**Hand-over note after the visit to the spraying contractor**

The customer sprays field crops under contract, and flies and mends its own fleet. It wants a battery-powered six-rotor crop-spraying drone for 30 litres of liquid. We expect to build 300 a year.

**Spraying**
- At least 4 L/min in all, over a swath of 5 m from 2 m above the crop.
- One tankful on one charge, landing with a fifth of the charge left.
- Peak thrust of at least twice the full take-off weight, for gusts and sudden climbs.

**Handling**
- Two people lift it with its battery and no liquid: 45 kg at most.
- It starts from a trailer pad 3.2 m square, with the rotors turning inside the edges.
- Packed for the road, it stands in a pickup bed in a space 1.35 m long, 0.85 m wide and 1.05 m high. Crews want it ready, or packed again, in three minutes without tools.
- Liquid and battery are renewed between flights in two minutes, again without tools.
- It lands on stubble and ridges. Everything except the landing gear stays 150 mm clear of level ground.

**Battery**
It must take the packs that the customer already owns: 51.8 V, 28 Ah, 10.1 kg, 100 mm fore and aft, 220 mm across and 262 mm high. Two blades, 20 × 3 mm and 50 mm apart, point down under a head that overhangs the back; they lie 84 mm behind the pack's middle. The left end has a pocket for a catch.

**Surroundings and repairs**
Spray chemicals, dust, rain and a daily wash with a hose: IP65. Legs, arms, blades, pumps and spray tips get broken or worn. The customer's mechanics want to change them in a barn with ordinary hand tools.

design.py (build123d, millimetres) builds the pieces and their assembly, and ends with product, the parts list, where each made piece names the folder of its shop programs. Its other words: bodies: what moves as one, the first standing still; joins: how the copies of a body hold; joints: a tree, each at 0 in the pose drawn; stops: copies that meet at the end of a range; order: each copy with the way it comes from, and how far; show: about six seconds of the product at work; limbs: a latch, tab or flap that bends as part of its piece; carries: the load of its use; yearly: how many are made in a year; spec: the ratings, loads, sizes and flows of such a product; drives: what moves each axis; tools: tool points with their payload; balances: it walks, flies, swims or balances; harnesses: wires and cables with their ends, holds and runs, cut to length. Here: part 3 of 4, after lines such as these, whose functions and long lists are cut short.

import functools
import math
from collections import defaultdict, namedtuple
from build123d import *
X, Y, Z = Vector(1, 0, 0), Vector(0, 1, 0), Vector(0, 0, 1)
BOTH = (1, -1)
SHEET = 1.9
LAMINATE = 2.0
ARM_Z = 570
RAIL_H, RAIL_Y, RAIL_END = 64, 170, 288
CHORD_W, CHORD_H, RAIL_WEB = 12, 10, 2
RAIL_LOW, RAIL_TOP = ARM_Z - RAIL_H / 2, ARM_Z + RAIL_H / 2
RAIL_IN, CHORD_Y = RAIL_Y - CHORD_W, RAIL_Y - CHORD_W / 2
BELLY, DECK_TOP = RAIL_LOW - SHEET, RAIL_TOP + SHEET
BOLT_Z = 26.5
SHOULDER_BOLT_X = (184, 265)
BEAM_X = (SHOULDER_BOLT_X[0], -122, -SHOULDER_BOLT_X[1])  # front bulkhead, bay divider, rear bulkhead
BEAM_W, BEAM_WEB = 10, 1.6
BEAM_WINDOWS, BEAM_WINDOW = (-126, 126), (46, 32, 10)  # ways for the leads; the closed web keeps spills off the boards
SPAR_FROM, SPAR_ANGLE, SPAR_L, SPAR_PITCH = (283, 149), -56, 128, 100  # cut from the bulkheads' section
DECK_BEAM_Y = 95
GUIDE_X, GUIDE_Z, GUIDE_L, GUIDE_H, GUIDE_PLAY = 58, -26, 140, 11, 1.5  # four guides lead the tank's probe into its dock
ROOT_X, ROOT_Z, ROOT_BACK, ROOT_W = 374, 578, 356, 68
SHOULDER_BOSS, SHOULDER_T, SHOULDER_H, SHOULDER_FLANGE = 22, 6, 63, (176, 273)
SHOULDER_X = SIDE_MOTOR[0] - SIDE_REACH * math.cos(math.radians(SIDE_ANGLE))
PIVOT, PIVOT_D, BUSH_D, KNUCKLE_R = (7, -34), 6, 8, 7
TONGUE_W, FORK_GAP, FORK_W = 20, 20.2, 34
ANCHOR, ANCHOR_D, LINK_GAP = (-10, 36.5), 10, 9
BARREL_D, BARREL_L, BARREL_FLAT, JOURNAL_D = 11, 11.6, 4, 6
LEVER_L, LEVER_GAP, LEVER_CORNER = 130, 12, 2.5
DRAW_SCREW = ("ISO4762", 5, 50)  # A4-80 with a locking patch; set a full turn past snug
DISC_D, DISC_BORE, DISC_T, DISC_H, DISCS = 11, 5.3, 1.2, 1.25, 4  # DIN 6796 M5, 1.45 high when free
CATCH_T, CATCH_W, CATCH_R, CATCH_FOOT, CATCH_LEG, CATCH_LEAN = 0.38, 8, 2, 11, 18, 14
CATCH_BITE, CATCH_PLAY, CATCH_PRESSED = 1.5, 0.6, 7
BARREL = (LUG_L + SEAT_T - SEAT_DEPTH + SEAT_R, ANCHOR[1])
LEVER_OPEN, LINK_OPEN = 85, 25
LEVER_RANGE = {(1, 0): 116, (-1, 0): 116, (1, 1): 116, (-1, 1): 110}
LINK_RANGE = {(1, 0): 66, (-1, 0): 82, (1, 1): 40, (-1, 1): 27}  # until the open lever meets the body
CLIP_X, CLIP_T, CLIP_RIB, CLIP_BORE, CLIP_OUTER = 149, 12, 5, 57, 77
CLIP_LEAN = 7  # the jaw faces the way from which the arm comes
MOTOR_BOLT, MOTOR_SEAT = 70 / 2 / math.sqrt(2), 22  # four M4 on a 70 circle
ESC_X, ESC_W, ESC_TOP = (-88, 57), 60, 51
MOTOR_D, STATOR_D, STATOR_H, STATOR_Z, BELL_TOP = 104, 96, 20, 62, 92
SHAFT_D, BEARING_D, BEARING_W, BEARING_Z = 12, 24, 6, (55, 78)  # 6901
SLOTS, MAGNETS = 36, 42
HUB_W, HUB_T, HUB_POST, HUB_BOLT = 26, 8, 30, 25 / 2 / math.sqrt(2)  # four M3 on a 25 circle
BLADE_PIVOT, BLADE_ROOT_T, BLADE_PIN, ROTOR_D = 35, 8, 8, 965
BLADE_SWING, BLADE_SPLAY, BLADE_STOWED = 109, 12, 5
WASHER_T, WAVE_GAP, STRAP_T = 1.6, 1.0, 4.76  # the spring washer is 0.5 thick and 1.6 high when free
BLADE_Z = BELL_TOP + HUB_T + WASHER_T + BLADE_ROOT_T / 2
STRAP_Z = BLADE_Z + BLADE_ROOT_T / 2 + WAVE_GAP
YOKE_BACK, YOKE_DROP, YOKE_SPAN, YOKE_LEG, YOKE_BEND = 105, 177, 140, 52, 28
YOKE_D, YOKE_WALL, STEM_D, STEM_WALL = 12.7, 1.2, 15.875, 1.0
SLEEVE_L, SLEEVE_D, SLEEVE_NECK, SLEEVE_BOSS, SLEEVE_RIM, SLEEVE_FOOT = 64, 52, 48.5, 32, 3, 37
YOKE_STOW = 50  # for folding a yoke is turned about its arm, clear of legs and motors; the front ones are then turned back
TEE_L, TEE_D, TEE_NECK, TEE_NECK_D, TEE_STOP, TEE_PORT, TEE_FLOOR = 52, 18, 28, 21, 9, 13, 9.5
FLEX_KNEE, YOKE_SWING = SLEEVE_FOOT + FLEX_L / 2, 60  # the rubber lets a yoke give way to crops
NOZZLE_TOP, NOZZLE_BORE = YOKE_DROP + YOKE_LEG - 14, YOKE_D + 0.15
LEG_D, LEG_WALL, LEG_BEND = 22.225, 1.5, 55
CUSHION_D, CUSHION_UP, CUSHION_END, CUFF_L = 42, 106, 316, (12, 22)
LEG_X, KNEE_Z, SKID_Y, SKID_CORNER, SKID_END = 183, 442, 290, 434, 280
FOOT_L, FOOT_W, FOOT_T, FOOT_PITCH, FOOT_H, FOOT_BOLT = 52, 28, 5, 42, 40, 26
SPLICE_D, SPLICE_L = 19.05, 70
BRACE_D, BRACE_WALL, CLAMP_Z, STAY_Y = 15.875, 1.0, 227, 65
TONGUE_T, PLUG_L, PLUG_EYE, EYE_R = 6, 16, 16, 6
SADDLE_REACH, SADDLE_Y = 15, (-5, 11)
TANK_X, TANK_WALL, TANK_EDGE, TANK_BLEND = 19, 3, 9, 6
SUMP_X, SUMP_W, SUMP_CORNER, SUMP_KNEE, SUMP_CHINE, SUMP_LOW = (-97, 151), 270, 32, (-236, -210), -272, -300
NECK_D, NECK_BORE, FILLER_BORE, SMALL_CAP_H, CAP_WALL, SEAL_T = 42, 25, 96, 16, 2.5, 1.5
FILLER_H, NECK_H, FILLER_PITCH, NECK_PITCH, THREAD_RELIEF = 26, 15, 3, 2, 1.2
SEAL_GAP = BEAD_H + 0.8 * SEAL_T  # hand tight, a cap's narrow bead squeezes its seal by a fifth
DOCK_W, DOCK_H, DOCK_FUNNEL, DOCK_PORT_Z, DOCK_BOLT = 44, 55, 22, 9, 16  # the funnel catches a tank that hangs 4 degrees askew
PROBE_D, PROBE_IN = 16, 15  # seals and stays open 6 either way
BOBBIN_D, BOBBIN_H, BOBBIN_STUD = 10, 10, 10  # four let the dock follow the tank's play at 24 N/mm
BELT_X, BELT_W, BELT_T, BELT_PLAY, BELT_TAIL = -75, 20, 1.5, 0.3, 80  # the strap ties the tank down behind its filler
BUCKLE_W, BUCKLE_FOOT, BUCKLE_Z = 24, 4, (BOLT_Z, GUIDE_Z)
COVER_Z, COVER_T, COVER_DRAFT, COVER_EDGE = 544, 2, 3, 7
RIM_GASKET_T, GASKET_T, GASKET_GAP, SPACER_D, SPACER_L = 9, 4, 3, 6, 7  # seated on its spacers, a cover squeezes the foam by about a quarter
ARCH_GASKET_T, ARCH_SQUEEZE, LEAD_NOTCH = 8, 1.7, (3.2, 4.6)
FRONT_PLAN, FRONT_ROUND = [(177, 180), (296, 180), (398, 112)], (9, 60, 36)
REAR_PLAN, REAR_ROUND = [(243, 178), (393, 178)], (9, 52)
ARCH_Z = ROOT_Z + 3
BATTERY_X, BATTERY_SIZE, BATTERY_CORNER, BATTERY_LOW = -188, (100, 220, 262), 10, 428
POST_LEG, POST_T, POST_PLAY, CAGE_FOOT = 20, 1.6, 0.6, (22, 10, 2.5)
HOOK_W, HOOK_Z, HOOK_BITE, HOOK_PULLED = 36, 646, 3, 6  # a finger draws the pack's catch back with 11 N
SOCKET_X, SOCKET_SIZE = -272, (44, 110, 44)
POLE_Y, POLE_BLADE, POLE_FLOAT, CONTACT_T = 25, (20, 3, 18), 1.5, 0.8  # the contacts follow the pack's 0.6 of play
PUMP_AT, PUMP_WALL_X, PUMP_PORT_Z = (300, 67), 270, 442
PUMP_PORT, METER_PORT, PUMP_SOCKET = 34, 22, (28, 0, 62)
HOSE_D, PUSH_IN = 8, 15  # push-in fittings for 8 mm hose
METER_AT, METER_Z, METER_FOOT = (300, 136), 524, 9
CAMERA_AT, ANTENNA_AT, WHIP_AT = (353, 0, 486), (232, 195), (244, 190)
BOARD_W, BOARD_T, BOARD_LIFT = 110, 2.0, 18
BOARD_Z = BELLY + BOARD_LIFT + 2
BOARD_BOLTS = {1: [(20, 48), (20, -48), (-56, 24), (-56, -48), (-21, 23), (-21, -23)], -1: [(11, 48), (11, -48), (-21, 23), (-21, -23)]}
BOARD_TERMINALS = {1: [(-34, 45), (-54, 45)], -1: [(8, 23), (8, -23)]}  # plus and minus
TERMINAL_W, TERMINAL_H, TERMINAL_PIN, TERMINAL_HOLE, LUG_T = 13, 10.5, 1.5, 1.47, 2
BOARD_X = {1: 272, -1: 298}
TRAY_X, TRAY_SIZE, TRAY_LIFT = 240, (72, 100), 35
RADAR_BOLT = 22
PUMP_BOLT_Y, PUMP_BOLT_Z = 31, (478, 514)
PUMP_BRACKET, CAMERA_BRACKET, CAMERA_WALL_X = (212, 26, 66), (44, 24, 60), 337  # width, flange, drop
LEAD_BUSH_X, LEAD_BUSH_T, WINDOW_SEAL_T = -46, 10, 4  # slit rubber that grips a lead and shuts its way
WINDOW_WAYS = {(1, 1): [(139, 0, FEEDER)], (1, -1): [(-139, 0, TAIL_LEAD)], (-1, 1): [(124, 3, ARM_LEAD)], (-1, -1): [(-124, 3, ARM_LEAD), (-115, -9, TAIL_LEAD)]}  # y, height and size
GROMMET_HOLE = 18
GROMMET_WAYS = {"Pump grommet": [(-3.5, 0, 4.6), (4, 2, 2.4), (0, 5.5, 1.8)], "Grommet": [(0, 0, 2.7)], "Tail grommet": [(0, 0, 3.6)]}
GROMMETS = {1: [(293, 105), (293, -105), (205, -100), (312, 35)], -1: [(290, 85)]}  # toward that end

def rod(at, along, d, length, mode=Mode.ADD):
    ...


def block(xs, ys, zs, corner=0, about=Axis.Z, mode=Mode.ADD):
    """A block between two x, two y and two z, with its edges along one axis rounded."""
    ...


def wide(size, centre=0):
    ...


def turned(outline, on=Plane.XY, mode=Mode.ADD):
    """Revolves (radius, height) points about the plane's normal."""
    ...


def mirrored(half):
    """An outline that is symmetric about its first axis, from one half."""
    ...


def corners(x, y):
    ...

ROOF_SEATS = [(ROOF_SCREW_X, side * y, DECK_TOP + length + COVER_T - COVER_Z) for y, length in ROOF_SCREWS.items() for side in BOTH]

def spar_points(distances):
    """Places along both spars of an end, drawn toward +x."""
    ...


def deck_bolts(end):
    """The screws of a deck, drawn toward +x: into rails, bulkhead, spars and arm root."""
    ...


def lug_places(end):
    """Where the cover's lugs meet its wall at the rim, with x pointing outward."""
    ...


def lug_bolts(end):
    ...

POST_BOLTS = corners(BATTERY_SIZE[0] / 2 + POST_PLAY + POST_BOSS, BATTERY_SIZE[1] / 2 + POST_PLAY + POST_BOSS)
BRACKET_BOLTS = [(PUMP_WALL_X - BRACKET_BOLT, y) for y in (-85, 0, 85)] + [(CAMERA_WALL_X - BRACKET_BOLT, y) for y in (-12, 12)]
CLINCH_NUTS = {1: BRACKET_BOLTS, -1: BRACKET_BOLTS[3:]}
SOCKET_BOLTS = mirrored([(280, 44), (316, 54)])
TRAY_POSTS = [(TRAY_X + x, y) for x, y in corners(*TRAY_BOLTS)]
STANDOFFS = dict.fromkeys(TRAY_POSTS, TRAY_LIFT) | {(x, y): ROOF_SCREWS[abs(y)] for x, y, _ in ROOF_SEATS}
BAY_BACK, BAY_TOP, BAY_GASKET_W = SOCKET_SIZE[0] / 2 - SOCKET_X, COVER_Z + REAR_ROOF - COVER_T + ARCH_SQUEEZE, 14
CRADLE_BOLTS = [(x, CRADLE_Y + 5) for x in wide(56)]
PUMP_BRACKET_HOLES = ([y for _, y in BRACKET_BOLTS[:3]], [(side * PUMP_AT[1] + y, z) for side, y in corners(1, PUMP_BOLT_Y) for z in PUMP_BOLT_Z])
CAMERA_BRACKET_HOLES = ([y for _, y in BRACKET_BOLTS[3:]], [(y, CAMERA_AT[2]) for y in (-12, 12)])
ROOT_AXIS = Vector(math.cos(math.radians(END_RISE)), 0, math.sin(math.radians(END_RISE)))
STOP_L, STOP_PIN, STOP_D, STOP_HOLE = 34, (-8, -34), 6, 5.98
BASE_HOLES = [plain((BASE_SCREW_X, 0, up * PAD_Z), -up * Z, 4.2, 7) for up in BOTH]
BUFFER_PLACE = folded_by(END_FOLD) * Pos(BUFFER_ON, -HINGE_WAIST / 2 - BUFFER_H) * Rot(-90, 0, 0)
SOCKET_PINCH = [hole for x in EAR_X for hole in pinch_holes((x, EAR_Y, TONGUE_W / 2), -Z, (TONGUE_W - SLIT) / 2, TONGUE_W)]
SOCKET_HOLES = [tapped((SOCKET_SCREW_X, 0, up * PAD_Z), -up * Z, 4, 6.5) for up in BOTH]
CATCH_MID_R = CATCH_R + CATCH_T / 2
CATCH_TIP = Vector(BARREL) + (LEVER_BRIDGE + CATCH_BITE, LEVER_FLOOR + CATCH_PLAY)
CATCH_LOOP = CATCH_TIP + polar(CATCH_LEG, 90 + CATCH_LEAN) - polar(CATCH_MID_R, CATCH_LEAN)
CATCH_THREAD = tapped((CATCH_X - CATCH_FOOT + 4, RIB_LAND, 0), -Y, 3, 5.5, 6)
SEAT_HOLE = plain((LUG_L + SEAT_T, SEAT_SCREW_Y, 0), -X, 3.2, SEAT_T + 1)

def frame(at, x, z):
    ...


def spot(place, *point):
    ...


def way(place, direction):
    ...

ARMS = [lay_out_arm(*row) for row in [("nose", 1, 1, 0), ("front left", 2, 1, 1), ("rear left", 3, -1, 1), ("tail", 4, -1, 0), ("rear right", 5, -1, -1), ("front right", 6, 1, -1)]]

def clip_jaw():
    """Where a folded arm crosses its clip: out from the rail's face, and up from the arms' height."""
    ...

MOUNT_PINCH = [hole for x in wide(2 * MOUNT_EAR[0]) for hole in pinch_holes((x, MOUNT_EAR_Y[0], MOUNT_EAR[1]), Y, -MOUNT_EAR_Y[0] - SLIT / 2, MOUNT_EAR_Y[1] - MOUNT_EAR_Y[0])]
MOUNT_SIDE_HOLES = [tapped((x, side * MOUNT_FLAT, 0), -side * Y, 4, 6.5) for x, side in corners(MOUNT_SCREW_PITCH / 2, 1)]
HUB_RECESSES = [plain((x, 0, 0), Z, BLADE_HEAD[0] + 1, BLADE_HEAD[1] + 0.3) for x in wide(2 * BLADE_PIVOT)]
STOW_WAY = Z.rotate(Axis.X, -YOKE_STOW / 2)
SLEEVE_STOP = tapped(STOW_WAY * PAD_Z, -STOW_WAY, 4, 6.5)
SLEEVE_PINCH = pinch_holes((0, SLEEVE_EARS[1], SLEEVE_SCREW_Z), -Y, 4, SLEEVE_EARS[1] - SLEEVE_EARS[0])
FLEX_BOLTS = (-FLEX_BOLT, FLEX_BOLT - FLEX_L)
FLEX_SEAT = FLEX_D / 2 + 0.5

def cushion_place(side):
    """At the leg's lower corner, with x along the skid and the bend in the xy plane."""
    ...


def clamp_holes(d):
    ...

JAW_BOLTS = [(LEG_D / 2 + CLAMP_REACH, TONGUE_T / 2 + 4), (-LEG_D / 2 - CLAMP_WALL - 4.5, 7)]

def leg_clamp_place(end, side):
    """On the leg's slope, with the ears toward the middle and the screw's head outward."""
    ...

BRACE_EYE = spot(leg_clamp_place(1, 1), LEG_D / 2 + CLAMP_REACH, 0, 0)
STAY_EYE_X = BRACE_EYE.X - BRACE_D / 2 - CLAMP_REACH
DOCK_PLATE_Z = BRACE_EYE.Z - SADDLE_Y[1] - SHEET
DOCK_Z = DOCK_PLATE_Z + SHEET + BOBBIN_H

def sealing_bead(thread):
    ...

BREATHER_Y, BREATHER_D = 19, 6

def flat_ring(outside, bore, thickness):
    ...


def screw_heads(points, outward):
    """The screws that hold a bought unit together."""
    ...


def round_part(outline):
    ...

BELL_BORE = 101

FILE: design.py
def make_motor_bell():
    r, shaft, top = MOTOR_D / 2, SHAFT_D / 2, BEARING_Z[1] + BEARING_W
    with BuildPart() as part:
        turned([(0, BEARING_Z[0] - 2), (7.5, BEARING_Z[0] - 2), (7.5, BEARING_Z[0]), (shaft, BEARING_Z[0]), (shaft, top), (7.5, top), (7.5, top + 1), (BELL_BORE / 2, top + 1), (BELL_BORE / 2, 60),
                (r, 60), (r, BELL_TOP - 3), (r - 8, BELL_TOP), (4.97, BELL_TOP), (4.97, BELL_TOP + 4), (0, BELL_TOP + 4)])
        with BuildSketch(Plane.XY.offset(top - 0.5)):  # air outlets
            with PolarLocations(r, 12):
                Rectangle(9, 19)
        extrude(amount=3.5, mode=Mode.SUBTRACT)
        for x, y in corners(HUB_BOLT, HUB_BOLT):
            rod((x, y, BELL_TOP), -Z, 3, 7, Mode.SUBTRACT)
    return part.part


def make_magnet_ring():
    with BuildPart() as part:
        with BuildSketch(Plane.XY.offset(STATOR_Z)):
            Circle(BELL_BORE / 2)
            Circle(STATOR_D / 2 + 0.5, mode=Mode.SUBTRACT)
            with PolarLocations(STATOR_D / 2, MAGNETS):
                Rectangle(4, 1.2, mode=Mode.SUBTRACT)
        extrude(amount=STATOR_H)
    return part.part


def make_bearing_outer_ring():
    return flat_ring(BEARING_D, 15.9, BEARING_W)


def make_bearing_inner_ring():
    return flat_ring(15.8, SHAFT_D, BEARING_W)


def make_nozzle_body():
    """Bonded onto the yoke's tube; the knob on its side is the drip stop and bleed valve."""
    with BuildPart() as part:
        turned([(0, 0), (8.5, 0), (8.5, -28), (6.5, -30), (6.5, -50), (0, -50)])
        turned([(0, 0), (7, 0), (7, 14), (11.5, 14), (11.5, 25), (5, 27), (5, 32), (0, 32)], Plane((0, 0, -18), z_dir=Y))
        block(wide(30), (16, 24), wide(5, -18))
        block(wide(5), (16, 24), wide(30, -18))
        turned([(0, 0), (YOKE_D / 2 + 0.4, 0), (NOZZLE_BORE / 2, -1), (NOZZLE_BORE / 2, -14), (3, -14), (3, -50), (0, -50)], mode=Mode.SUBTRACT)
    return part.part


def make_nozzle_cap():
    with BuildPart() as part:
        turned([(0, -42), (12.5, -42), (12.5, -54), (10, -60), (6, -62), (4.5, -68), (0, -68)])
        block(wide(33), wide(4), (-63, -50), 1.5)
        turned([(0, -42), (6.5, -42), (6.5, -50), (3, -50), (3, -64), (0.5, -66), (0.5, -68), (0, -68)], mode=Mode.SUBTRACT)
        block(wide(12), wide(1.2), (-69, -66.5), mode=Mode.SUBTRACT)
    return part.part


ELBOW_REACH, ELBOW_RISE = 9, 22


def make_hose_elbow():
    with BuildPart() as part:
        turned([(0, -5), (3, -5), (3, 0), (5.5, 0), (5.5, ELBOW_REACH), (0, ELBOW_REACH)], Plane((0, 0, 0), z_dir=Y))
        rod((0, ELBOW_REACH, -7), Z, 14, ELBOW_RISE + 7)
        rod((0, -5, 0), Y, 3.5, ELBOW_REACH + 5, Mode.SUBTRACT)
        rod((0, ELBOW_REACH, -3), Z, 5, 30, Mode.SUBTRACT)
    return part.part


HOSE_TEE = 20


def make_hose_tee():
    with BuildPart() as part:
        rod((0, -HOSE_TEE, 0), Y, 14, 2 * HOSE_TEE)
        rod((0, 0, 0), X, 13, HOSE_TEE)
        block(wide(10), wide(20), (0, BELLY - METER_Z))
        rod((0, -HOSE_TEE, 0), Y, 6, 2 * HOSE_TEE, Mode.SUBTRACT)
        rod((0, 0, 0), X, 5, HOSE_TEE, Mode.SUBTRACT)
    return part.part


def make_pump():
    """Hangs head down; the origin is on its axis at the ports, which lie in line. The head is turned so that the inlet is inboard."""
    back = PUMP_WALL_X - PUMP_AT[0]
    with BuildPart() as part:
        turned([(0, -27), (14, -27), (16, -24), (16, -12), (25, -12), (25, 80), (22, 83), (0, 83)])
        for heights in ((-12, 9.6), (10.4, 22)):
            block(wide(54), wide(54), heights, 12)
        screw_heads([(x, y, -12) for x, y in corners(19, 19)], -Z)
        block((back, back + 7), wide(76), (PUMP_BOLT_Z[0] - 7 - PUMP_PORT_Z, PUMP_BOLT_Z[1] + 7 - PUMP_PORT_Z), 5, Axis.X)
        for out in (Y, -Y):
            rod((0, 0, 0), out, 14, PUMP_PORT)
            rod(out * PUMP_PORT, -out, HOSE_D, PUSH_IN, Mode.SUBTRACT)
        rod(PUMP_SOCKET, -X, 12, 6)
        rod(PUMP_SOCKET, -X, 8.2, 7, Mode.SUBTRACT)
        for y in wide(2 * PUMP_BOLT_Y):
            for z in PUMP_BOLT_Z:
                rod((back, y, z - PUMP_PORT_Z), X, 4, 7, Mode.SUBTRACT)
    return part.part


def make_pump_elbow():
    """Its stem points to -z from the pump's port, its mouth to +x."""
    with BuildPart() as part:
        turned([(0, -PUSH_IN), (HOSE_D / 2, -PUSH_IN), (HOSE_D / 2, 1), (5.5, 1), (5.5, ELBOW_REACH), (0, ELBOW_REACH)])
        rod((-7, 0, ELBOW_REACH), X, 14, ELBOW_RISE + 7)
        rod((0, 0, -PUSH_IN), Z, 5, PUSH_IN + ELBOW_REACH, Mode.SUBTRACT)
        rod((-3, 0, ELBOW_REACH), X, 6, 30, Mode.SUBTRACT)
    return part.part


def make_flow_meter():
    with BuildPart() as part:
        rod((0, 0, -10), Z, 36, 19)
        rod((METER_FOOT, 0, 0), Z, 14, BELLY - METER_Z)
        rod((METER_FOOT, 0, BELLY - METER_Z), -Z, 4, 7.5, Mode.SUBTRACT)
        for out in (-X, -Z):
            rod((0, 0, 0), out, 14, METER_PORT)
        for out, d in ((-X, 5), (-Z, 6)):
            rod(-3 * out, out, d, 30, Mode.SUBTRACT)
    return part.part


DOCK_PORT = (28, 9)


def make_tank_dock():
    r, throat = PROBE_D / 2 + 0.05, DOCK_H - DOCK_FUNNEL
    with BuildPart() as part:
        block(wide(DOCK_W), wide(DOCK_W), (0, 2 * DOCK_PORT_Z), 6)
        block((0, DOCK_PORT[0]), wide(31), wide(15, DOCK_PORT_Z), 7, Axis.X)
        turned([(0, 0), (r + 5, 0), (r + 5, throat + 1), (r + DOCK_FUNNEL + 2, DOCK_H - 2), (r + DOCK_FUNNEL + 2, DOCK_H), (0, DOCK_H)])
        turned([(0, 5), (r, 5), (r, throat), (r + DOCK_FUNNEL, DOCK_H), (0, DOCK_H)], mode=Mode.SUBTRACT)
        for x, y in corners(DOCK_BOLT, DOCK_BOLT):
            rod((x, y, 0), Z, 4, BOBBIN_STUD + 1, Mode.SUBTRACT)
        for side in BOTH:
            rod((3, side * DOCK_PORT[1], DOCK_PORT_Z), X, 5, 30, Mode.SUBTRACT)
            rod((4.5, 0, DOCK_PORT_Z), side * Y, 5, DOCK_PORT[1] + 1, Mode.SUBTRACT)
    return part.part


def make_dock_bobbin():
    return round_part(mirrored([(BOBBIN_D / 2, BOBBIN_H / 2), (2, BOBBIN_H / 2), (2, BOBBIN_H / 2 + BOBBIN_STUD), (0, BOBBIN_H / 2 + BOBBIN_STUD)]))


def make_outlet_valve():
    """Bottom cap with strainer and a probe whose poppet the dock pushes open; the ceiling is at z = 0, the probe on +z."""
    reach = RAIL_TOP + SUMP_LOW - NECK_H - SEAL_GAP - (DOCK_Z + DOCK_H - DOCK_FUNNEL - PROBE_IN)
    with BuildPart() as part:
        turned([(4, reach), (PROBE_D / 2 - 1, reach), (PROBE_D / 2, reach - 1), (PROBE_D / 2, 8), (24, 3), (24, -13), (NECK_D / 2, -13), (NECK_D / 2, 0), (9.5, 0), (8.5, -30), (7, -30), (8, 0), (4, 4)])
        sealing_bead(NECK_D)
    return part.part


def make_breather():
    return round_part([(1, -3), (5, -3), (5, 0), (BREATHER_D / 2 + 0.25, 0), (BREATHER_D / 2 + 0.25, CAP_WALL), (3.8, CAP_WALL), (2.6, CAP_WALL + 1.5), (1, CAP_WALL + 1.5)])


def make_battery():
    """The origin is under its middle; the head reaches back over the socket."""
    length, width, height = BATTERY_SIZE
    head = DECK_TOP + SOCKET_SIZE[2] - BATTERY_LOW
    plug = SOCKET_X - BATTERY_X
    with BuildPart() as part:
        block(wide(length), wide(width), (0, height), BATTERY_CORNER)
        chamfer(part.edges().filter_by(Plane.XY), 5)
        block((plug - SOCKET_SIZE[0] / 2, 0), wide(SOCKET_SIZE[1]), (head + 0.5, height - 14), 9)
        block(wide(46), wide(170), (height - 22, height), 8, mode=Mode.SUBTRACT)
        block(wide(18), wide(180), (height - 5, height + 5), 4, Axis.Y)  # handle
        for y in wide(186):
            block(wide(34), wide(16, y), (height - 5, height + 6), 3)
        screw_heads([(x, y, height) for x in wide(72) for y in (-96, -32, 32, 96)], Z)
        with BuildSketch(Plane.XY.offset(height - 80)):  # the lid's seam
            Rectangle(length + 2, width + 2)
            RectangleRounded(length - 1.6, width - 1.6, BATTERY_CORNER - 0.8, mode=Mode.SUBTRACT)
        extrude(amount=1, mode=Mode.SUBTRACT)
        block(wide(HOOK_W + 4), wide(2 * HOOK_BITE + 1, width / 2), (HOOK_Z - BATTERY_LOW, HOOK_Z - BATTERY_LOW + 11), mode=Mode.SUBTRACT)
        for side in BOTH:
            block(wide(POLE_BLADE[0], plug), wide(POLE_BLADE[1], side * POLE_Y), (head - POLE_BLADE[2], head + 3), 1.4, Axis.X)
            for z in range(height - 70, height - 10, 14):
                block(wide(60), wide(4, side * width / 2), wide(5, z), mode=Mode.SUBTRACT)
    return part.part


POLE_DEPTH = POLE_BLADE[2] + 12


def make_battery_socket():
    length, width, height = SOCKET_SIZE
    with BuildPart() as part:
        block(wide(length), wide(width), (0, height), 1)
        for side in BOTH:
            block((-52, 0), (side * 42, side * 88), (0, 16), 6)  # terminal box
            block(wide(POLE_BLADE[0] + 2 * POLE_FLOAT), wide(POLE_BLADE[1] + 4 * POLE_FLOAT + CONTACT_T, side * POLE_Y), (height - POLE_DEPTH, height), mode=Mode.SUBTRACT)
        for x, y in SOCKET_BOLTS:
            rod((-x - SOCKET_X, y, 0), Z, 4, 8, Mode.SUBTRACT)
    return part.part


def make_socket_contact():
    """A spring fork with a flared mouth; the origin is in the mouth of its slot."""
    grip = POLE_BLADE[1] / 2 - 0.1
    inside = [(grip + 0.9, CONTACT_T - POLE_DEPTH), (grip, -14), (grip, -7), (grip + 1.2, -2)]
    outside = [(grip + 0.9 + CONTACT_T, -POLE_DEPTH), *((y + CONTACT_T, z) for y, z in inside[1:])]
    with BuildPart() as part:
        with BuildSketch(Plane.YZ):
            Polygon((0, -POLE_DEPTH), *outside, *reversed(inside), (0, inside[0][1]), align=None)
            mirror(about=Plane.YZ)
        extrude(amount=POLE_BLADE[0] / 2, both=True)
    return part.part


RADAR_SIZE, RADAR_FLANGE, RADAR_GLAND = (66, 70, 16), 8, (-20, 44, 8)


def make_radar():
    """Its back lies at z = 0."""
    with BuildPart() as part:
        block(wide(RADAR_SIZE[0]), wide(RADAR_SIZE[1]), (0, RADAR_SIZE[2]), 4)
        chamfer(part.edges().group_by(Axis.Z)[-1], 2)
        block(wide(RADAR_SIZE[0] + 4), wide(RADAR_SIZE[1] + 2 * RADAR_FLANGE), (0, 3), 4)
        screw_heads([(x, y, 3) for x in (-28, -9, 9, 28) for y in wide(RADAR_SIZE[1] + RADAR_FLANGE)], Z)
        for side in BOTH:  # the lead's gland, and a blind one
            rod(Vector(RADAR_GLAND[0], side * RADAR_GLAND[1], RADAR_GLAND[2]), -side * Y, 7, 12)
        for y in wide(2 * RADAR_BOLT):
            rod((SADDLE_REACH, y, 0), Z, 4, 8, Mode.SUBTRACT)
    return part.part


def lens_housing(width):
    back = CAMERA_WALL_X - CAMERA_AT[0]
    with BuildPart() as part:
        block((back, 4), wide(width), wide(28), 13, Axis.X)
        turned([(0, back), (20, back), (20, 8), (14, 16), (9, 16), (8, 13), (0, 15)], Plane.YZ)
        for y, _ in CAMERA_BRACKET_HOLES[1]:
            rod((back, y, 0), X, 4, 8, Mode.SUBTRACT)
    return part.part


def make_camera():
    return lens_housing(92)


def make_status_lamp():
    return lens_housing(66)


def make_camera_lamp():
    return round_part([(0, 0), (9, 0), (8, 2.5), (4, 4), (0, 4.5)])


def make_rtk_antenna():
    return round_part([(0, 8), (2, 8), (2, 0), (11, 0), (11, 66), (9.5, 68), (0, 68)])


def make_radio_whip():
    return round_part([(0, -8), (2, -8), (2, 0), (6, 0), (6, -24), (4, -28), (2.5, -110), (0, -110)])


MODULES = {"Flight controller": (44, 72, 18), "Power module": (40, 28, 14), "CAN hub": (40, 36, 14), "Receiver": (30, 50, 14), "RTK unit": (48, 60, 16)}


# Sockets: kind, the side they are on, and their place along it
PORTS = {
    "Flight controller": {"front": ("JST GH 9", -Y, -9), "rear": ("JST GH 4", -X, -20), "lamp": ("JST GH 4", -X, -4), "compass": ("JST GH 4", -X, 18), "power": ("JST GH 6", Y, 10), "hub": ("JST GH 3", -Y, 11),
                          "receiver": ("JST GH 4", X, -20), "RTK": ("JST GH 4", X, 16)},
    "Power module": {"in": ("XT30", -X, 0), "controller": ("JST GH 6", -Y, -6), "hub": ("JST GH 2", X, 6), "receiver": ("JST GH 2", X, -6)},
    "CAN hub": {"power": ("JST GH 2", X, 0), "controller": ("JST GH 3", Y, -5), "terrain": ("JST GH 4", -X, 8), "front": ("JST GH 4", -X, -8)},
    "Receiver": {"controller": ("JST GH 4", -X, -14), "camera": ("JST GH 4", -X, 0), "power": ("JST GH 2", -X, 14), "left": ("SMA", Y, 0), "right": ("SMA", -Y, 0)},
    "RTK unit": {"controller": ("JST GH 4", X, 16), "left": ("SMA", Y, -8), "right": ("SMA", -Y, -8)},
}
PLUG_ROOM = {"XT30": (10.4, 5.4, 6), "SMA": (6.5, 6.5, 3)} | {f"JST GH {pins}": (1.25 * pins + 1.5, 4.4, 3) for pins in range(2, 10)}


def port_mouth(name, port):
    (length, width, height), (_, out, along) = MODULES[name], PORTS[name][port]
    return Vector(out.X * length / 2 or along, out.Y * width / 2 or along, height / 2)


def make_module(name):
    length, width, height = MODULES[name]
    with BuildPart() as part:
        block(wide(length), wide(width), (0, height), 3)
        chamfer(part.edges().group_by(Axis.Z)[-1], 1.2)
        for port, (kind, out, _) in PORTS.get(name, {}).items():
            with Locations(frame(port_mouth(name, port), Z.cross(out), out)):
                Box(*PLUG_ROOM[kind], align=(Align.CENTER, Align.CENTER, Align.MAX), mode=Mode.SUBTRACT)
    return part.part


def make_satellite_compass():
    return round_part([(0, 0), (24, 0), (24, 11), (19, 15), (0, 15)])


def make_grommet(name):
    r = GROMMET_HOLE / 2
    with BuildPart() as part:
        turned(mirrored([(r, SHEET / 2), (r + 2, SHEET / 2), (r + 2, SHEET / 2 + 1.5), (0, SHEET / 2 + 1.5)]))
        for x, y, d in GROMMET_WAYS[name]:
            rod((x, y, -5), Z, d, 10, Mode.SUBTRACT)
    return part.part


def make_tie_mount():
    with BuildPart() as part:
        block(wide(19), wide(19), (0, 1.5), 2)
        block(wide(9), wide(5), (0, 5))
        block(wide(5), wide(6), (1.5, 3.5), mode=Mode.SUBTRACT)
    return part.part


# ---------------------------------------------------------------- places and order of assembly

PLACES, BODIES, SCREWS = defaultdict(list), defaultdict(list, frame=[]), {}
JOINS, JOINTS, STOPS, DRIVES, LIMBS, ORDER = [], [], [], [], [], []
SCREW_NAMES = {"ISO4762": "Cap screw M", "ISO7380": "Button screw M", "TAPPING": "Tapping screw "}
HERE = Location()
BUTTON, SHORT_BUTTON = ("ISO7380", 4, 8), ("ISO7380", 4, 6)
# Screws are A2-70, and go into metal with medium threadlocker unless they have a lock nut


def xyz(vector):
    return [round(v, 4) for v in Vector(vector)]


def put(piece, place, body="frame"):
    """Lists one copy, and gives its name."""
    PLACES[piece].append(place)
    BODIES[body].append(name := f"{piece}-{len(PLACES[piece])}")
    return name


def step(steps, names, comes_from=None, travel=60, **more):
    steps.append({"put": [names] if isinstance(names, str) else names, **({"from": xyz(comes_from), "travel": travel} if comes_from else {}), **more})


def fit(steps, piece, place, comes_from=None, body="frame", travel=60, to=None, by=None):
    """Lists a copy with its step, and the join that holds it."""
    step(steps, name := put(piece, place, body), comes_from, travel)
    if to:
        JOINS.append([name, to, by])
    return name


def fit_group(steps, name, own_steps, comes_from, travel=80):
    steps.append({"group": name, "steps": own_steps})
    step(steps, "@" + name, comes_from, travel)


def facing(at, direction):
    return Location(Plane(Vector(at), z_dir=Vector(direction)))


def screws(steps, kind, points, head, place=HERE, body="frame", travel=0, beside=None):
    """Screws of one kind whose heads all point one way; some are brought in from beside their axis."""
    SCREWS[piece := f"{SCREW_NAMES[kind[0]]}{kind[1]}x{kind[2]}"] = kind
    names, out, travel = [put(piece, place * facing(point, head), body) for point in points], way(place, head), travel or kind[2] + 2
    if beside:
        step(steps, names, path=[xyz(out * travel), xyz(beside)])
    else:
        step(steps, names, out, travel)
    return names


def nuts(steps, points, outward, place=HERE, size=5, body="frame"):
    step(steps, [put(f"Lock nut M{size}", place * frame(point, Y if outward.X else X, outward), body) for point in points], way(place, outward), 10)


def at_height(points, z):
    return [(x, y, z) for x, y in points]


ENDS = {1: HERE, -1: Rot(0, 0, 180)}
END_NAMES = {1: "Front", -1: "Rear"}
RAILS = {1: "Left rail-1", -1: "Right rail-1"}
TIES, GRIPS, LEGS, ROOTS = {}, {}, {}, {}


def grip(copy, at, along):
    """Where a rubber piece closes round a lead."""
    return {"by": copy, "at": xyz(at), "along": xyz(along), "after": copy}


def tie_mount(steps, key, at, along, outward, on):
    TIES[key] = (fit(steps, "Tie mount", frame(at, along, outward), outward, travel=30, to=on, by="glue"), Vector(at), Vector(along), Vector(outward))

def build_frame():
    step(ORDER, [put("Rear bulkhead" if x == BEAM_X[2] else "Bulkhead", Pos(x, 0, ARM_Z) * ENDS[1 if x > 0 else -1]) for x in BEAM_X])
    guide_z = ARM_Z + GUIDE_Z
    for side in BOTH:
        out = side * Y
        fit(ORDER, RAILS[side][:-2], Pos(0, side * RAIL_Y, ARM_Z), out)
        heights = wide(2 * BOLT_Z, ARM_Z)
        screws(ORDER, ("ISO4762", 5, 25), [(BEAM_X[1], side * RAIL_Y, z) for z in heights], out)
        for end in BOTH:
            ROOTS[end, side] = fit(ORDER, "Shoulder", frame((end * SHOULDER_X, side * RAIL_Y, ARM_Z), end * X, end * side * Z), out)
            for x in (end * x for x in SHOULDER_BOLT_X):
                screws(ORDER, ("ISO4762", 5, 30 if x in BEAM_X else 25), [(x, side * (RAIL_Y + SHOULDER_T), z) for z in heights], out)
                if x not in BEAM_X:
                    nuts(ORDER, [(x, side * RAIL_IN, z) for z in heights], -out)
            place = frame((end * CLIP_X, side * RAIL_Y, ARM_Z), out, -end * side * X)
            clip = fit(ORDER, "Arm clip", place, out)
            fit(ORDER, "Clip liner", place * Pos(*clip_jaw(), -CLIP_T / 2) * Rot(0, 0, CLIP_LEAN), X, to=clip, by="glue")
            screws(ORDER, ("TAPPING", 4.2, 25), [(end * CLIP_X, side * RAIL_IN, z) for z in heights], -out)
        fit(ORDER, "Tank guide", Pos(0, side * RAIL_IN, guide_z) * ENDS[side], -out)
        screws(ORDER, ("ISO4762", 4, 20), [(x, side * RAIL_Y, guide_z) for x in wide(2 * GUIDE_X)], out)
        fit(ORDER, "Strap buckle", Pos(BELT_X, side * RAIL_Y, ARM_Z) * ENDS[side], out)
        screws(ORDER, ("ISO4762", 4, 12), [(BELT_X, side * (RAIL_Y + BUCKLE_FOOT), ARM_Z + z) for z in BUCKLE_Z], out)
        for x in (-50, 97):
            tie_mount(ORDER, ("rail", side, x > 0), (x, side * (RAIL_Y - RAIL_WEB), ARM_Z), X, -out, RAILS[side])
    for end, x in zip(BOTH, BEAM_X):
        fit(ORDER, f"{END_NAMES[end]} tank guide", Pos(x - end * BEAM_W / 2, 0, guide_z) * Rot(0, 0, -90 * end), -end * X)
        screws(ORDER, ("ISO4762", 3, 16), [(x + end * BEAM_W / 2, y, guide_z) for y in wide(2 * GUIDE_X)], end * X)


def lug_seats(end):
    return [spot(ENDS[end], BOARD_X[end] + x, y, BOARD_Z + BOARD_T + TERMINAL_H) for x, y in BOARD_TERMINALS[end]]


def build_lower_deck(end):
    turn, steps = ENDS[end], []
    deck = fit(steps, f"{END_NAMES[end]} lower deck", turn * Pos(0, 0, BELLY))
    posts = [(BOARD_X[end] + x, y) for x, y in BOARD_BOLTS[end]]
    pressed = [("Board standoff", posts, BELLY, -Z, "press"), ("Clinch nut", CLINCH_NUTS[end], RAIL_LOW, Z, "press")]
    for piece, points, z, comes_from, join in pressed:
        step(steps, names := [put(piece, turn * Pos(x, y, z)) for x, y in points], comes_from, 25)
        JOINS.extend([name, deck, join] for name in names)
    if end > 0:
        for x, y in mirrored([WHIP_AT]):
            fit(steps, "Radio whip", Pos(x, y, BELLY), -Z)
        screws(steps, BUTTON, at_height(mirrored([WHIP_AT]), RAIL_LOW), Z)
    else:
        for side in BOTH:
            tie_mount(steps, ("floor", side), (BATTERY_X - 5, side * 136, RAIL_LOW), X, Z, deck)
        for (x, y), angle in zip(corners(BATTERY_SIZE[0] / 2 + POST_PLAY, BATTERY_SIZE[1] / 2 + POST_PLAY), (0, 270, 90, 180)):
            fit(steps, "Battery post", Pos(BATTERY_X + x, y, BATTERY_LOW) * Rot(0, 0, angle), -Z)
        screws(steps, BUTTON, at_height(POST_BOLTS, RAIL_LOW), Z, Pos(BATTERY_X, 0))
        fit(steps, "Battery floor", Pos(BATTERY_X, 0, BATTERY_LOW - SHEET), -Z)
        step(steps, [put("Cage foot", facing((BATTERY_X + x, y, BATTERY_LOW - SHEET), -Z)) for x, y in POST_BOLTS], -Z, 15)
        screws(steps, ("ISO4762", 4, 12), at_height(POST_BOLTS, BATTERY_LOW - SHEET - CAGE_FOOT[2]), -Z, Pos(BATTERY_X, 0))
    fit_group(ORDER, f"{END_NAMES[end]} floor", steps, -Z)
    ROOTS[end, 0] = fit(ORDER, "End root", turn * Pos(ROOT_X, 0, ROOT_Z), Z, travel=80)
    wall = (FRONT_PLAN if end > 0 else REAR_PLAN)[-1][0]
    fit(ORDER, "Arch gasket", turn * frame((wall - ARCH_GASKET_T - 0.5, 0, ARCH_Z), Y, X), way(turn, ROOT_AXIS), to=ROOTS[end, 0], by="glue")
    for side, (x, y) in zip(BOTH, spar_points([SPAR_L / 2])):
        fit(ORDER, "Spar", turn * Pos(x, y, ARM_Z) * Rot(0, 0, side * (SPAR_ANGLE - 90)), Z, travel=80)
    screws(ORDER, BUTTON, at_height(deck_bolts(end) + mirrored([(-BEAM_X[1], DECK_BEAM_Y)]) * (end < 0), BELLY), -Z, turn)
    own = []
    board = fit(own, f"{END_NAMES[end]} power board", turn * Pos(BOARD_X[end], 0, BOARD_Z))
    for seat in lug_seats(end):
        fit(own, "Power terminal", Pos(seat - Z * TERMINAL_H), Z, travel=15, to=board, by="press")
    fit_group(ORDER, f"{END_NAMES[end]} board", own, Z)
    screws(ORDER, ("ISO7380", 3, 8), at_height(posts, BOARD_Z + BOARD_T), Z, turn)


def build_battery_guides():
    for side, hand in zip(BOTH, ("Left", "Right")):
        place = Pos(BATTERY_X, 0, RAIL_LOW) * ENDS[side]
        fit(ORDER, f"{hand} battery guide", place, Z, travel=100)
        screws(ORDER, ("TAPPING", 2.9, 16), at_height(CRADLE_BOLTS, -SHEET), -Z, place, travel=70, beside=side * Y * 250)


def build_strut(steps, name, piece, eye_a, eye_b, bolt_way, comes_from, rings):
    """A tube with its ring clamps slid on and an eye bonded into each end."""
    along, own = (eye_b - eye_a).normalized(), []
    pipe = fit(own, piece, facing(eye_a + along * PLUG_EYE, along))
    for ring, place in sorted(rings, key=lambda row: row[1].position.dot(along)):
        fit(own, ring, place, along, travel=(eye_b - place.position).length + 10, to=pipe, by="clamp")
    for eye, inward in ((eye_a, along), (eye_b, -along)):
        fit(own, "Brace end", frame(eye, bolt_way.cross(inward), inward), -inward, to=pipe, by="glue")
    fit_group(steps, name, own, comes_from, 30)


# On the cross braces, the obstacle radar looks ahead and the terrain radar down.
RADARS = {-1: frame((-BRACE_EYE.X, 0, BRACE_EYE.Z), X, -Z), 1: Pos(BRACE_EYE.X, 0, BRACE_EYE.Z) * Rot(0, 80, 0)}


def build_gear():
    gear, pinched = [], []
    for side in BOTH:
        half, skid_z = [], CUSHION_D / 2
        skid = fit(half, "Skid", facing((-SKID_END, side * SKID_Y, skid_z), X))
        for end in BOTH:
            hand, own = "Left" if end * side > 0 else "Right", []
            splice = fit(half, "Skid splice", facing((end * SKID_END - SPLICE_L / 2, side * SKID_Y, skid_z), X), end * X, to=skid, by="glue")
            place = frame((end * SKID_END, side * SKID_Y, skid_z), -side * Y, -side * X)
            collar = fit(half, "Skid collar", place, end * X, to=skid, by="clamp")
            LEGS[end, side] = strut = fit(own, f"{hand} leg", ENDS[end])
            step(own, cushion := put("Cushion", ENDS[end] * cushion_place(end * side)), in_place="poured")
            JOINS.extend([[cushion, strut, "overmould"], [collar, strut, "clamp"]])
            fit_group(half, f"leg {len(LEGS)}", own, end * X)
            screws(half, ("ISO4762", 4, 16), [clamp_holes(LEG_D)[0].at], Y, place)
        fit_group(gear, f"{RAILS[side][:-7]} runner", half, side * Y)
    radar_saddles = {end: [place * frame((0, y, 0), X, -Y) for y in wide(2 * RADAR_BOLT)] for end, place in RADARS.items()}
    for end in BOTH:
        rings = [frame((end * BRACE_EYE.X, y, BRACE_EYE.Z), -end * X, end * Y) for y in wide(2 * STAY_Y)]
        pinched += rings
        bolt_way = way(leg_clamp_place(end, 1), Y)
        eyes = [Vector(end * BRACE_EYE.X, y, BRACE_EYE.Z) for y in wide(2 * BRACE_EYE.Y)]
        clamps = [("Stay clamp", place) for place in rings] + [("Saddle clamp", place) for place in radar_saddles[end]]
        build_strut(gear, f"{END_NAMES[end]} brace", "Cross brace", *eyes, bolt_way, Y.cross(bolt_way) * end, clamps)
        for side in BOTH:
            place = leg_clamp_place(end, side)
            for jaw in (place, place * Rot(180, 0, 0)):
                fit(gear, "Leg clamp", jaw, way(jaw, Y), travel=25, to=LEGS[end, side], by="clamp")
            screws(gear, ("ISO4762", 4, 20), [(x, y, 0) for x, y in JAW_BOLTS], Y, place)
            nuts(gear, [(x, -y, 0) for x, y in JAW_BOLTS], -Y, place, 4)
    dock_saddles = [frame((TANK_X, side * STAY_Y, BRACE_EYE.Z), -side * Y, side * X) for side in BOTH]
    for side, saddle in zip(BOTH, dock_saddles):
        eyes = [Vector(x, side * STAY_Y, BRACE_EYE.Z) for x in wide(2 * STAY_EYE_X)]
        build_strut(gear, f"{RAILS[side][:-7]} stay", "Stay", *eyes, Z, side * Y, [("Saddle clamp", saddle)])
    for place in pinched:
        eye = clamp_holes(BRACE_D)[0].at.X
        step(gear, [put("Eye washer", place * facing((eye, side * TONGUE_T / 2, 0), side * Y)) for side in BOTH], way(place, Z), 20)
        screws(gear, ("ISO4762", 4, 16), [clamp_holes(BRACE_D)[0].at], Y, place)
    for place in RADARS.values():
        fit(gear, "Radar", place * Pos(0, 0, SADDLE_Y[1]), way(place, Z))
    dock, shelf, studs = [], [], [(TANK_X + x, y) for x, y in corners(DOCK_BOLT, DOCK_BOLT)]
    fit(dock, "Tank dock", Pos(TANK_X, 0, DOCK_Z))
    step(dock, [put("Dock bobbin", Pos(x, y, DOCK_Z - BOBBIN_H / 2)) for x, y in studs], -Z, 15)
    plate = fit(shelf, "Dock plate", Pos(TANK_X, 0, DOCK_PLATE_Z))
    for side in BOTH:
        fit(shelf, "Clinch nut", facing((TANK_X, side * (STAY_Y - SADDLE_REACH), DOCK_PLATE_Z), -Z), -Z, to=plate, by="press")
    fit_group(dock, "dock shelf", shelf, -Z)
    nuts(dock, at_height(studs, DOCK_PLATE_Z), -Z, size=4)
    fit_group(gear, "dock", dock, -Z, 100)
    for place in radar_saddles[1] + radar_saddles[-1] + dock_saddles:
        screws(gear, ("ISO4762", 4, 20), [(SADDLE_REACH, SADDLE_Y[0], 0)], -Y, place)
    step(ORDER, [put("Leg socket", frame((x, y, BELLY), X, -Z)) for x, y in corners(LEG_X, CHORD_Y)], -Z)
    screws(ORDER, ("ISO4762", 5, 16), [(x + dx, y, BELLY - FOOT_T) for x, y in corners(LEG_X, CHORD_Y) for dx in wide(FOOT_PITCH)], -Z)
    fit_group(ORDER, "landing gear", gear, -Z)
    for side in BOTH:
        screws(ORDER, ("ISO4762", 5, 35), [(x, side * (CHORD_Y + FOOT_W / 2), BELLY - FOOT_BOLT) for x in wide(2 * LEG_X)], side * Y)
        nuts(ORDER, [(x, side * (CHORD_Y - FOOT_W / 2), BELLY - FOOT_BOLT) for x in wide(2 * LEG_X)], -side * Y)


TEE_AT = {1: Vector(221, -METER_AT[1], METER_Z), -1: Vector(-262, METER_AT[1], METER_Z)}


def hang(end, unit, places, angle, wall_x, bolts, holes):
    """Units on their bracket, which is screwed under a deck."""
    turn, steps = ENDS[end], []
    fit(steps, angle, turn * Pos(wall_x, 0, BELLY))
    for at in places:
        lamps = [put("Camera lamp", facing(Vector(at) + (4, y, 0), X)) for y in (-33, 33) if unit == "Camera"]
        step(steps, [put(unit, turn * Pos(at)), *lamps], end * X)
    screws(steps, BUTTON, [(wall_x - SHEET, y, z) for y, z in holes], -X, turn)
    fit_group(ORDER, f"{unit} module", steps, -Z, 30)
    screws(ORDER, BUTTON, at_height(bolts, BELLY - SHEET), -Z, turn, travel=125)


def pump_inlet(side):
    return frame((PUMP_AT[0], side * (PUMP_AT[1] - PUMP_PORT), PUMP_PORT_Z), -X, -side * Y)


def build_underside():
    hang(1, "Pump", at_height(mirrored([PUMP_AT]), PUMP_PORT_Z), "Pump bracket", PUMP_WALL_X, BRACKET_BOLTS[:3], PUMP_BRACKET_HOLES[1])
    for k, side in enumerate(BOTH):
        fit(ORDER, "Pump elbow", pump_inlet(side), -side * Y, travel=PUSH_IN + 1, to=f"Pump-{2 - k}", by="press")
    for end, unit in zip(BOTH, ("Camera", "Status lamp")):
        hang(end, unit, [CAMERA_AT], "Camera bracket", CAMERA_WALL_X, BRACKET_BOLTS[3:], CAMERA_BRACKET_HOLES[1])
    for x, y in mirrored([METER_AT]):
        fit(ORDER, "Flow meter", Pos(x, y, METER_Z), -Z)
        screws(ORDER, BUTTON, [(x + METER_FOOT, y, RAIL_LOW)], Z, travel=70)
    for end, at in TEE_AT.items():
        fit(ORDER, "Hose tee", Pos(at), -Z, travel=20, to=f"{END_NAMES[end]} lower deck-1", by="glue")  # on a self-adhesive foot
        tie_mount(ORDER, ("hose", end), (at.X, -at.Y + 12 * end, BELLY), Y, -Z, f"{END_NAMES[end]} lower deck-1")
        tie_mount(ORDER, ("hose middle", end), (at.X, 0, BELLY), Y, -Z, f"{END_NAMES[end]} lower deck-1")
    tie_mount(ORDER, ("long hose", "aft"), (-140, 143, BELLY), X, -Z, "Rear lower deck-1")
    for name, x in (("fore", 70), ("middle", -35)):
        tie_mount(ORDER, ("long hose", name), (x, RAIL_Y - 2, RAIL_LOW), X, -Z, RAILS[1])


def yoke_place(arm):
    """The hose comes down on the yoke's +y, the side away from the tank."""
    return arm.drive * Pos(-YOKE_BACK, 0, -YOKE_DROP) * ENDS[-arm.end * arm.side]


def build_yoke(steps, arm, on, pipe):
    low, swivel, body, own = yoke_place(arm), f"{arm.name} swivel", f"{arm.name} yoke", []
    place = low * Pos(0, 0, YOKE_DROP)
    foot = place * Pos(0, 0, -SLEEVE_FOOT)
    clamp = fit(steps, "Yoke clamp", place, way(arm.drive, X), swivel, 200)
    stop, = screws(steps, SHORT_BUTTON, [SLEEVE_STOP.at], STOW_WAY, place, swivel)
    fit(steps, "Wing screw", place * frame(SLEEVE_PINCH[0].at, X, Y), way(place, Y), swivel, 20)
    rubber = fit(steps, "Flexible mount", foot, -Z, swivel, to=clamp, by="press")
    tee = fit(own, "Yoke tee", low, body=body)
    stem = fit(own, "Yoke stem", low * Pos(0, 0, TEE_FLOOR), Z, body, to=tee, by="glue")
    fit(own, "Hose elbow", low * Pos(0, TEE_PORT), way(low, Y), body)  # with thread sealant
    for end, turn in ENDS.items():
        branch = fit(own, "Yoke tube", low * turn, way(low, end * X), body, to=tee, by="glue")
        nozzle = low * Pos(end * YOKE_SPAN, 0, YOKE_DROP - NOZZLE_TOP) * ENDS[-1]
        fit(own, "Nozzle body", nozzle, -Z, body, to=branch, by="glue")
        fit(own, "Nozzle cap", nozzle, -Z, body)
    fit_group(steps, body, own, -Z)
    JOINS.append([stem, rubber, "press"])
    for z, carrier in zip(FLEX_BOLTS, (swivel, body)):
        screws(steps, ("ISO7380", 4, 30), [(FLEX_SEAT, 0, z)], X, foot, carrier)
        nuts(steps, [(-FLEX_SEAT, 0, z)], -X, foot, 4, carrier)
    hinge(swivel, on, place, (0, 0, 0), X, [0, YOKE_STOW], holds_by=[clamp, pipe])
    hinge(body, swivel, place, (0, 0, -FLEX_KNEE), X, [-YOKE_SWING, YOKE_SWING], flexes=rubber)  # the rubber bends every way
    STOPS.extend({"joint": swivel, "at": angle, "between": [stop, pipe]} for angle in (0, YOKE_STOW))


def hinge(name, on, place, at, axis, limits=None, **more):
    JOINTS.append({"name": name, "type": "hinge", "on": on, "moves": name, "at": xyz(spot(place, *at)), "axis": xyz(way(place, axis)), **({"range": limits} if limits else {}), **more})


def build_drive(steps, arm, body, pipe):
    place, rotor, own = arm.drive, f"rotor {arm.number}", []
    out, up = way(place, X), way(place, Z)
    mount = fit(own, "Motor mount", place, body=body, to=pipe, by="clamp")
    step(own, [put("Speed controller", place, body), put("Navigation lamp", place * Pos(ESC_X[1], 0), body)], up, 90)
    fixed = [put("Motor stator", place, body), put("Motor base", place, body), *(put("Bearing outer ring", place * Pos(0, 0, z), body) for z in BEARING_Z)]
    turning = [put("Magnet ring", place, rotor), put("Motor bell", place, rotor), *(put("Bearing inner ring", place * Pos(0, 0, z), rotor) for z in BEARING_Z)]
    step(own, fixed + turning, up)
    screws(own, ("ISO4762", 4, 35), at_height(corners(MOTOR_BOLT, MOTOR_BOLT), MOTOR_SEAT), -Z, place, body, 110)
    fit_group(steps, f"{arm.name} drive", own, out, 150)
    screws(steps, ("ISO4762", 4, 12), [hole.at for hole in MOUNT_PINCH[::2]], -Y, place, body)
    for hole in MOUNT_SIDE_HOLES:
        screws(steps, SHORT_BUTTON, [hole.at], -hole.along, place, body)
    hinge(rotor, body, place, (0, 0, STATOR_Z), Z)
    DRIVES.append({"joint": rotor, "by": [fixed[0], turning[0]], "rated": 4.6, "peak": 10, "speed": 4100 * 6})


def ready(arm):
    """An arm as it is folded: latch open, blades along the tube and clear of the body, yoke turned aside."""
    splay = BLADE_SPLAY * arm.side * (arm.end < 0)
    pose = {f"{arm.name} lever": LEVER_OPEN, f"{arm.name} link": LINK_OPEN, f"blade {arm.number}a": 90 - splay, f"blade {arm.number}b": -90 - splay}
    return pose | ({f"{arm.name} swivel": YOKE_STOW} if arm.side else {})


def before_folding(arm):
    """On each side the rear arm folds first, under the front arm's yoke."""
    other = next((mate for mate in ARMS if arm.side and mate.side == arm.side and mate is not arm), None)
    if other is None:
        return ready(arm)
    return ready(arm) | (ready(other) | {f"{other.name} arm": other.fold} if arm.end > 0 else {f"{other.name} swivel": YOKE_STOW})


def build_arm(arm):
    place, body, steps = arm.hinge, f"{arm.name} arm", []
    out, across, pin_way = (way(place, axis) for axis in (X, Y, Z))
    base = fit(ORDER, "Hinge base", place, out, to=ROOTS[arm.end, arm.side], by="glue")  # retaining compound
    for hole in BASE_HOLES:
        screws(ORDER, ("ISO7380", 4, 10), [hole.at], -hole.along, place)
    socket = fit(steps, "Hinge socket", place, body=body)
    fit(steps, "Pivot bush", place * Pos(*PIVOT, -TONGUE_W / 2), pin_way, body, to=socket, by="press")
    seat = fit(steps, "Cam seat", place, across, body, 25)
    screws(steps, ("ISO7380", 3, 10), [SEAT_HOLE.at], X, place, body)
    pipe = fit(steps, "Side arm" if arm.side else "End arm", arm.drive * Pos(-arm.length, 0), out, body, 100, socket, "clamp")
    screws(steps, ("ISO4762", 4, 20), [hole.at for hole in SOCKET_PINCH[::2]], Z, place, body)
    for hole in SOCKET_HOLES:
        screws(steps, SHORT_BUTTON, [hole.at], -hole.along, place, body)
    if arm.side:
        build_yoke(steps, arm, body, pipe)
    build_drive(steps, arm, body, pipe)
    fit_group(ORDER, body, steps, out)
    upright = place * Pos(*PIVOT) * Rot(180 * (pin_way.Z < -0.1), 0, 0)
    fit(ORDER, "Pivot pin", upright * Pos(0, 0, FORK_W / 2), way(upright, Z))
    nuts(ORDER, [(0, 0, -FORK_W / 2)], -Z, upright)
    bush = fit(ORDER, "Lead bush", place * facing((LEAD_BUSH_X, 0, 0), X), -out, travel=55, to=ROOTS[arm.end, arm.side], by="press")
    GRIPS[arm.name] = grip(bush, spot(place, LEAD_BUSH_X + LEAD_BUSH_T / 2, 0), out)

    link, lever, latch = f"{arm.name} link", f"{arm.name} lever", []
    fit(ORDER, "Barrel nut", place * Pos(*ANCHOR), way(upright, Z), link, 30)
    cam = fit(latch, "Latch lever", place * Pos(*BARREL), body=lever)
    fit(latch, "Cam barrel", place * Pos(*BARREL), pin_way, link)
    for side in BOTH:
        fit(latch, "Cam bush", place * facing((*BARREL, side * LEVER_GAP / 2), side * Z), side * pin_way, lever, 15, cam, "press")
    for k in range(DISCS):  # in series, each the other way up
        fit(latch, "Disc spring", place * Pos(*BARREL) * facing(X * (BARREL_FLAT + (k + k % 2) * DISC_H), X * (-1) ** k), across, link, 40)
    fit_group(ORDER, f"{arm.name} latch", latch, (across + out).normalized(), 40)
    screws(ORDER, DRAW_SCREW, [(BARREL[0] + BARREL_FLAT + DISCS * DISC_H, BARREL[1], 0)], X, place, link)
    catch = fit(ORDER, "Safety catch", place, across, body, 25)
    screws(ORDER, ("ISO7380", 3, 4), [CATCH_THREAD.at + Y * CATCH_T], Y, place, body)
    hinge(body, "frame", place, PIVOT, -Z, [0, arm.fold], after=before_folding(arm), holds_by=[cam, seat])
    hinge(link, "frame", place, ANCHOR, Z, [0, LINK_RANGE[arm.end, abs(arm.side)]], after={lever: LEVER_OPEN}, holds_by=[cam, seat])
    hinge(lever, link, place, BARREL, Z, [0, LEVER_RANGE[arm.end, abs(arm.side)]], after={f"{arm.name} catch": CATCH_PRESSED}, holds_by=[catch, cam])
    LIMBS.append({"name": f"{arm.name} catch", "of": catch, "box": [xyz((CATCH_LOOP.X, CATCH_TIP.Y - 1, -CATCH_W)), xyz(CATCH_LOOP + (12, 4, CATCH_W))], "at": xyz(spot(place, CATCH_LOOP + Y * CATCH_MID_R)), "axis": xyz(-pin_way), "range": [0, CATCH_PRESSED]})
    STOPS.extend([{"joint": body, "at": 0, "between": [socket, base]}, {"joint": lever, "at": 0, "between": [cam, socket]}])
    if not arm.side:
        rest = fit(ORDER, "Stop block", place, -across, travel=25)
        pin = fit(ORDER, "Stop pin", place * Pos(*STOP_PIN, 1 - FORK_W / 2), pin_way, travel=40, to=base, by="press")
        JOINS.append([pin, rest, "press"])
        buffer = fit(ORDER, "Buffer", place * BUFFER_PLACE, way(place * BUFFER_PLACE, Z), travel=20)
        STOPS.append({"joint": body, "at": arm.fold, "between": [socket, buffer]})


def build_propeller(arm):
    place, rotor, steps = arm.drive * Rot(0, 0, 90), f"rotor {arm.number}", []
    up = way(place, Z)
    fit(steps, "Blade hub", place * Pos(0, 0, BELL_TOP), body=rotor)
    pivots = [place * turn * Pos(BLADE_PIVOT, 0) for turn in ENDS.values()]
    step(steps, [put("Blade screw", pivot * facing((0, 0, BELL_TOP + HUB_RECESSES[0].depth), -Z), rotor) for pivot in pivots], -up)
    for letter, pivot in zip("ab", pivots):
        body = f"blade {arm.number}{letter}"
        fit(steps, "Nylon washer", pivot * Pos(0, 0, BELL_TOP + HUB_T), up, rotor)
        wing = fit(steps, "Blade CCW" if arm.hand > 0 else "Blade CW", pivot * Pos(0, 0, BLADE_Z), up, body)
        spring = fit(steps, "Wave washer", pivot * Pos(0, 0, STRAP_Z - WAVE_GAP), up, rotor)
        hinge(body, rotor, pivot, (0, 0, BLADE_Z), Z, [-BLADE_SWING, BLADE_SWING], holds_by=[spring, wing])
    fit(steps, "Hub strap", place * Pos(0, 0, STRAP_Z), up, rotor)
    nuts(steps, [(x, 0, STRAP_Z + STRAP_T) for x in wide(2 * BLADE_PIVOT)], Z, place, 6, rotor)
    fit_group(ORDER, f"propeller {arm.number}", steps, up)
    screws(ORDER, ("ISO4762", 3, 30), at_height(corners(HUB_BOLT, HUB_BOLT), STRAP_Z + STRAP_T), Z, place, rotor)


TRAY_TOP = DECK_TOP + TRAY_LIFT + LAMINATE
MODULE_AT = {"Flight controller": Vector(TRAY_X, 0, DECK_TOP), "Power module": Vector(256, 95, DECK_TOP), "CAN hub": Vector(256, -99, DECK_TOP), "Receiver": Vector(338, 0, DECK_TOP), "RTK unit": Vector(TRAY_X, 0, TRAY_TOP)}


def build_upper_deck(end):
    turn, steps = ENDS[end], []
    deck = fit(steps, f"{END_NAMES[end]} upper deck", turn * Pos(0, 0, RAIL_TOP))
    if end > 0:
        step(steps, [put("RTK antenna", Pos(x, y, DECK_TOP)) for x, y in mirrored([ANTENNA_AT])] + [put(f"Standoff {length}", Pos(*at, DECK_TOP)) for at, length in STANDOFFS.items()], Z)
        screws(steps, ("ISO7380", 3, 8), at_height(STANDOFFS, RAIL_TOP), -Z)
    else:
        step(steps, [put("Battery socket", Pos(SOCKET_X, 0, DECK_TOP)), *(put("Socket contact", Pos(SOCKET_X, y, DECK_TOP + SOCKET_SIZE[2])) for y in wide(2 * POLE_Y))], Z)
    screws(steps, BUTTON, at_height(mirrored([ANTENNA_AT]) if end > 0 else SOCKET_BOLTS, RAIL_TOP), -Z, turn)
    fit_group(ORDER, f"{END_NAMES[end]} deck", steps, Z)
    screws(ORDER, BUTTON, at_height(deck_bolts(end), DECK_TOP), Z, turn)
    if end > 0:
        for name in ("Flight controller", "Power module", "CAN hub", "Receiver"):
            fit(ORDER, name, Pos(MODULE_AT[name]), Z, to=deck, by="glue")
        tray = fit(ORDER, "Avionics tray", Pos(TRAY_X, 0, TRAY_TOP - LAMINATE), Z)
        screws(ORDER, ("ISO7380", 3, 8), at_height(TRAY_POSTS, TRAY_TOP), Z)
        rtk = fit(ORDER, "RTK unit", Pos(MODULE_AT["RTK unit"]), Z, to=tray, by="glue")
        fit(ORDER, "Satellite compass", Pos(TRAY_X, 0, TRAY_TOP + MODULES["RTK unit"][2]), Z, to=rtk, by="glue")


def bolt_feeders(end):
    screws(ORDER, ("ISO7380", 6, 10), [seat + Z * LUG_T for seat in lug_seats(end)], Z, travel=60)


def seal_windows(end):
    """Once the leads are drawn in, each seal is opened at its slit and laid round them."""
    x = BEAM_X[1 - end] + end * (BEAM_WEB - BEAM_W / 2 + WINDOW_SEAL_T / 2)
    for side, hand in zip(BOTH, ("left", "right")):
        place = frame((x - WINDOW_SEAL_T / 2, side * BEAM_WINDOWS[1], ARM_Z), Y, X)
        seal = fit(ORDER, f"{END_NAMES[end]} {hand} seal", place, end * X, travel=7, to="Bulkhead-1" if end > 0 else "Rear bulkhead-1", by="glue")
        GRIPS["window", end, side] = [grip(seal, (x, y, ARM_Z + z), X) for y, z, _ in WINDOW_WAYS[end, side]]


def seal_floor(end, pieces):
    for k, (piece, (x, y)) in enumerate(zip(pieces, GROMMETS[end])):
        place = frame((end * x, end * y, BELLY + SHEET / 2), X, Z * math.copysign(1, y))
        grommet = fit(ORDER, piece, place, -Z, travel=7, to=f"{END_NAMES[end]} lower deck-1", by="snap")
        GRIPS["floor", end, k] = [grip(grommet, spot(place, u, v), Z) for u, v, _ in GROMMET_WAYS[piece]]


def build_cover(end):
    turn, name, steps = ENDS[end], END_NAMES[end], []
    fit(ORDER, f"{name} deck gasket", turn * Pos(0, 0, DECK_TOP), Z, travel=100, to=f"{name} upper deck-1", by="glue")
    fit(ORDER, f"{name} rim gasket", turn * Pos(0, 0, RAIL_LOW), end * X, travel=20, to=f"{name} lower deck-1", by="glue")
    if end < 0:
        for side in BOTH:
            fit(ORDER, "Bay side gasket", frame((0, side * (SOCKET_SIZE[1] + ARCH_GASKET_T) / 2 - ARCH_GASKET_T / 2, 0), -X, Y), side * Y, travel=15, to="Battery socket-1", by="glue")
        fit(ORDER, "Bay back gasket", frame((-BAY_BACK, 0, BAY_TOP), -Y, -X), -X, to="Battery socket-1", by="glue")
    step(ORDER, [put("Cover spacer", turn * Pos(x, y, RAIL_LOW)) for x, y in lug_bolts(end)], Z, 15)
    shell = fit(steps, f"{name} cover", turn * Pos(0, 0, COVER_Z))
    rise = RAIL_LOW + SPACER_L - COVER_Z
    for place in lug_places(end):
        fit(steps, "Cover lug", turn * place * Pos(-rise * math.tan(math.radians(COVER_DRAFT)), 0, COVER_Z + rise), -Z, to=shell, by="glue")
    fit_group(ORDER, f"{name} hood", steps, Z, 180)
    screws(ORDER, ("TAPPING", 2.9, 16), at_height(lug_bolts(end), BELLY), -Z, turn)
    if end > 0:
        step(ORDER, [put("Sealing washer", Pos(x, y, COVER_Z + z)) for x, y, z in ROOF_SEATS], Z, 50)
        screws(ORDER, ("ISO7380", 3, 8), ROOF_SEATS, Z, Pos(0, 0, COVER_Z + 0.8 * SEAL_T), travel=50)
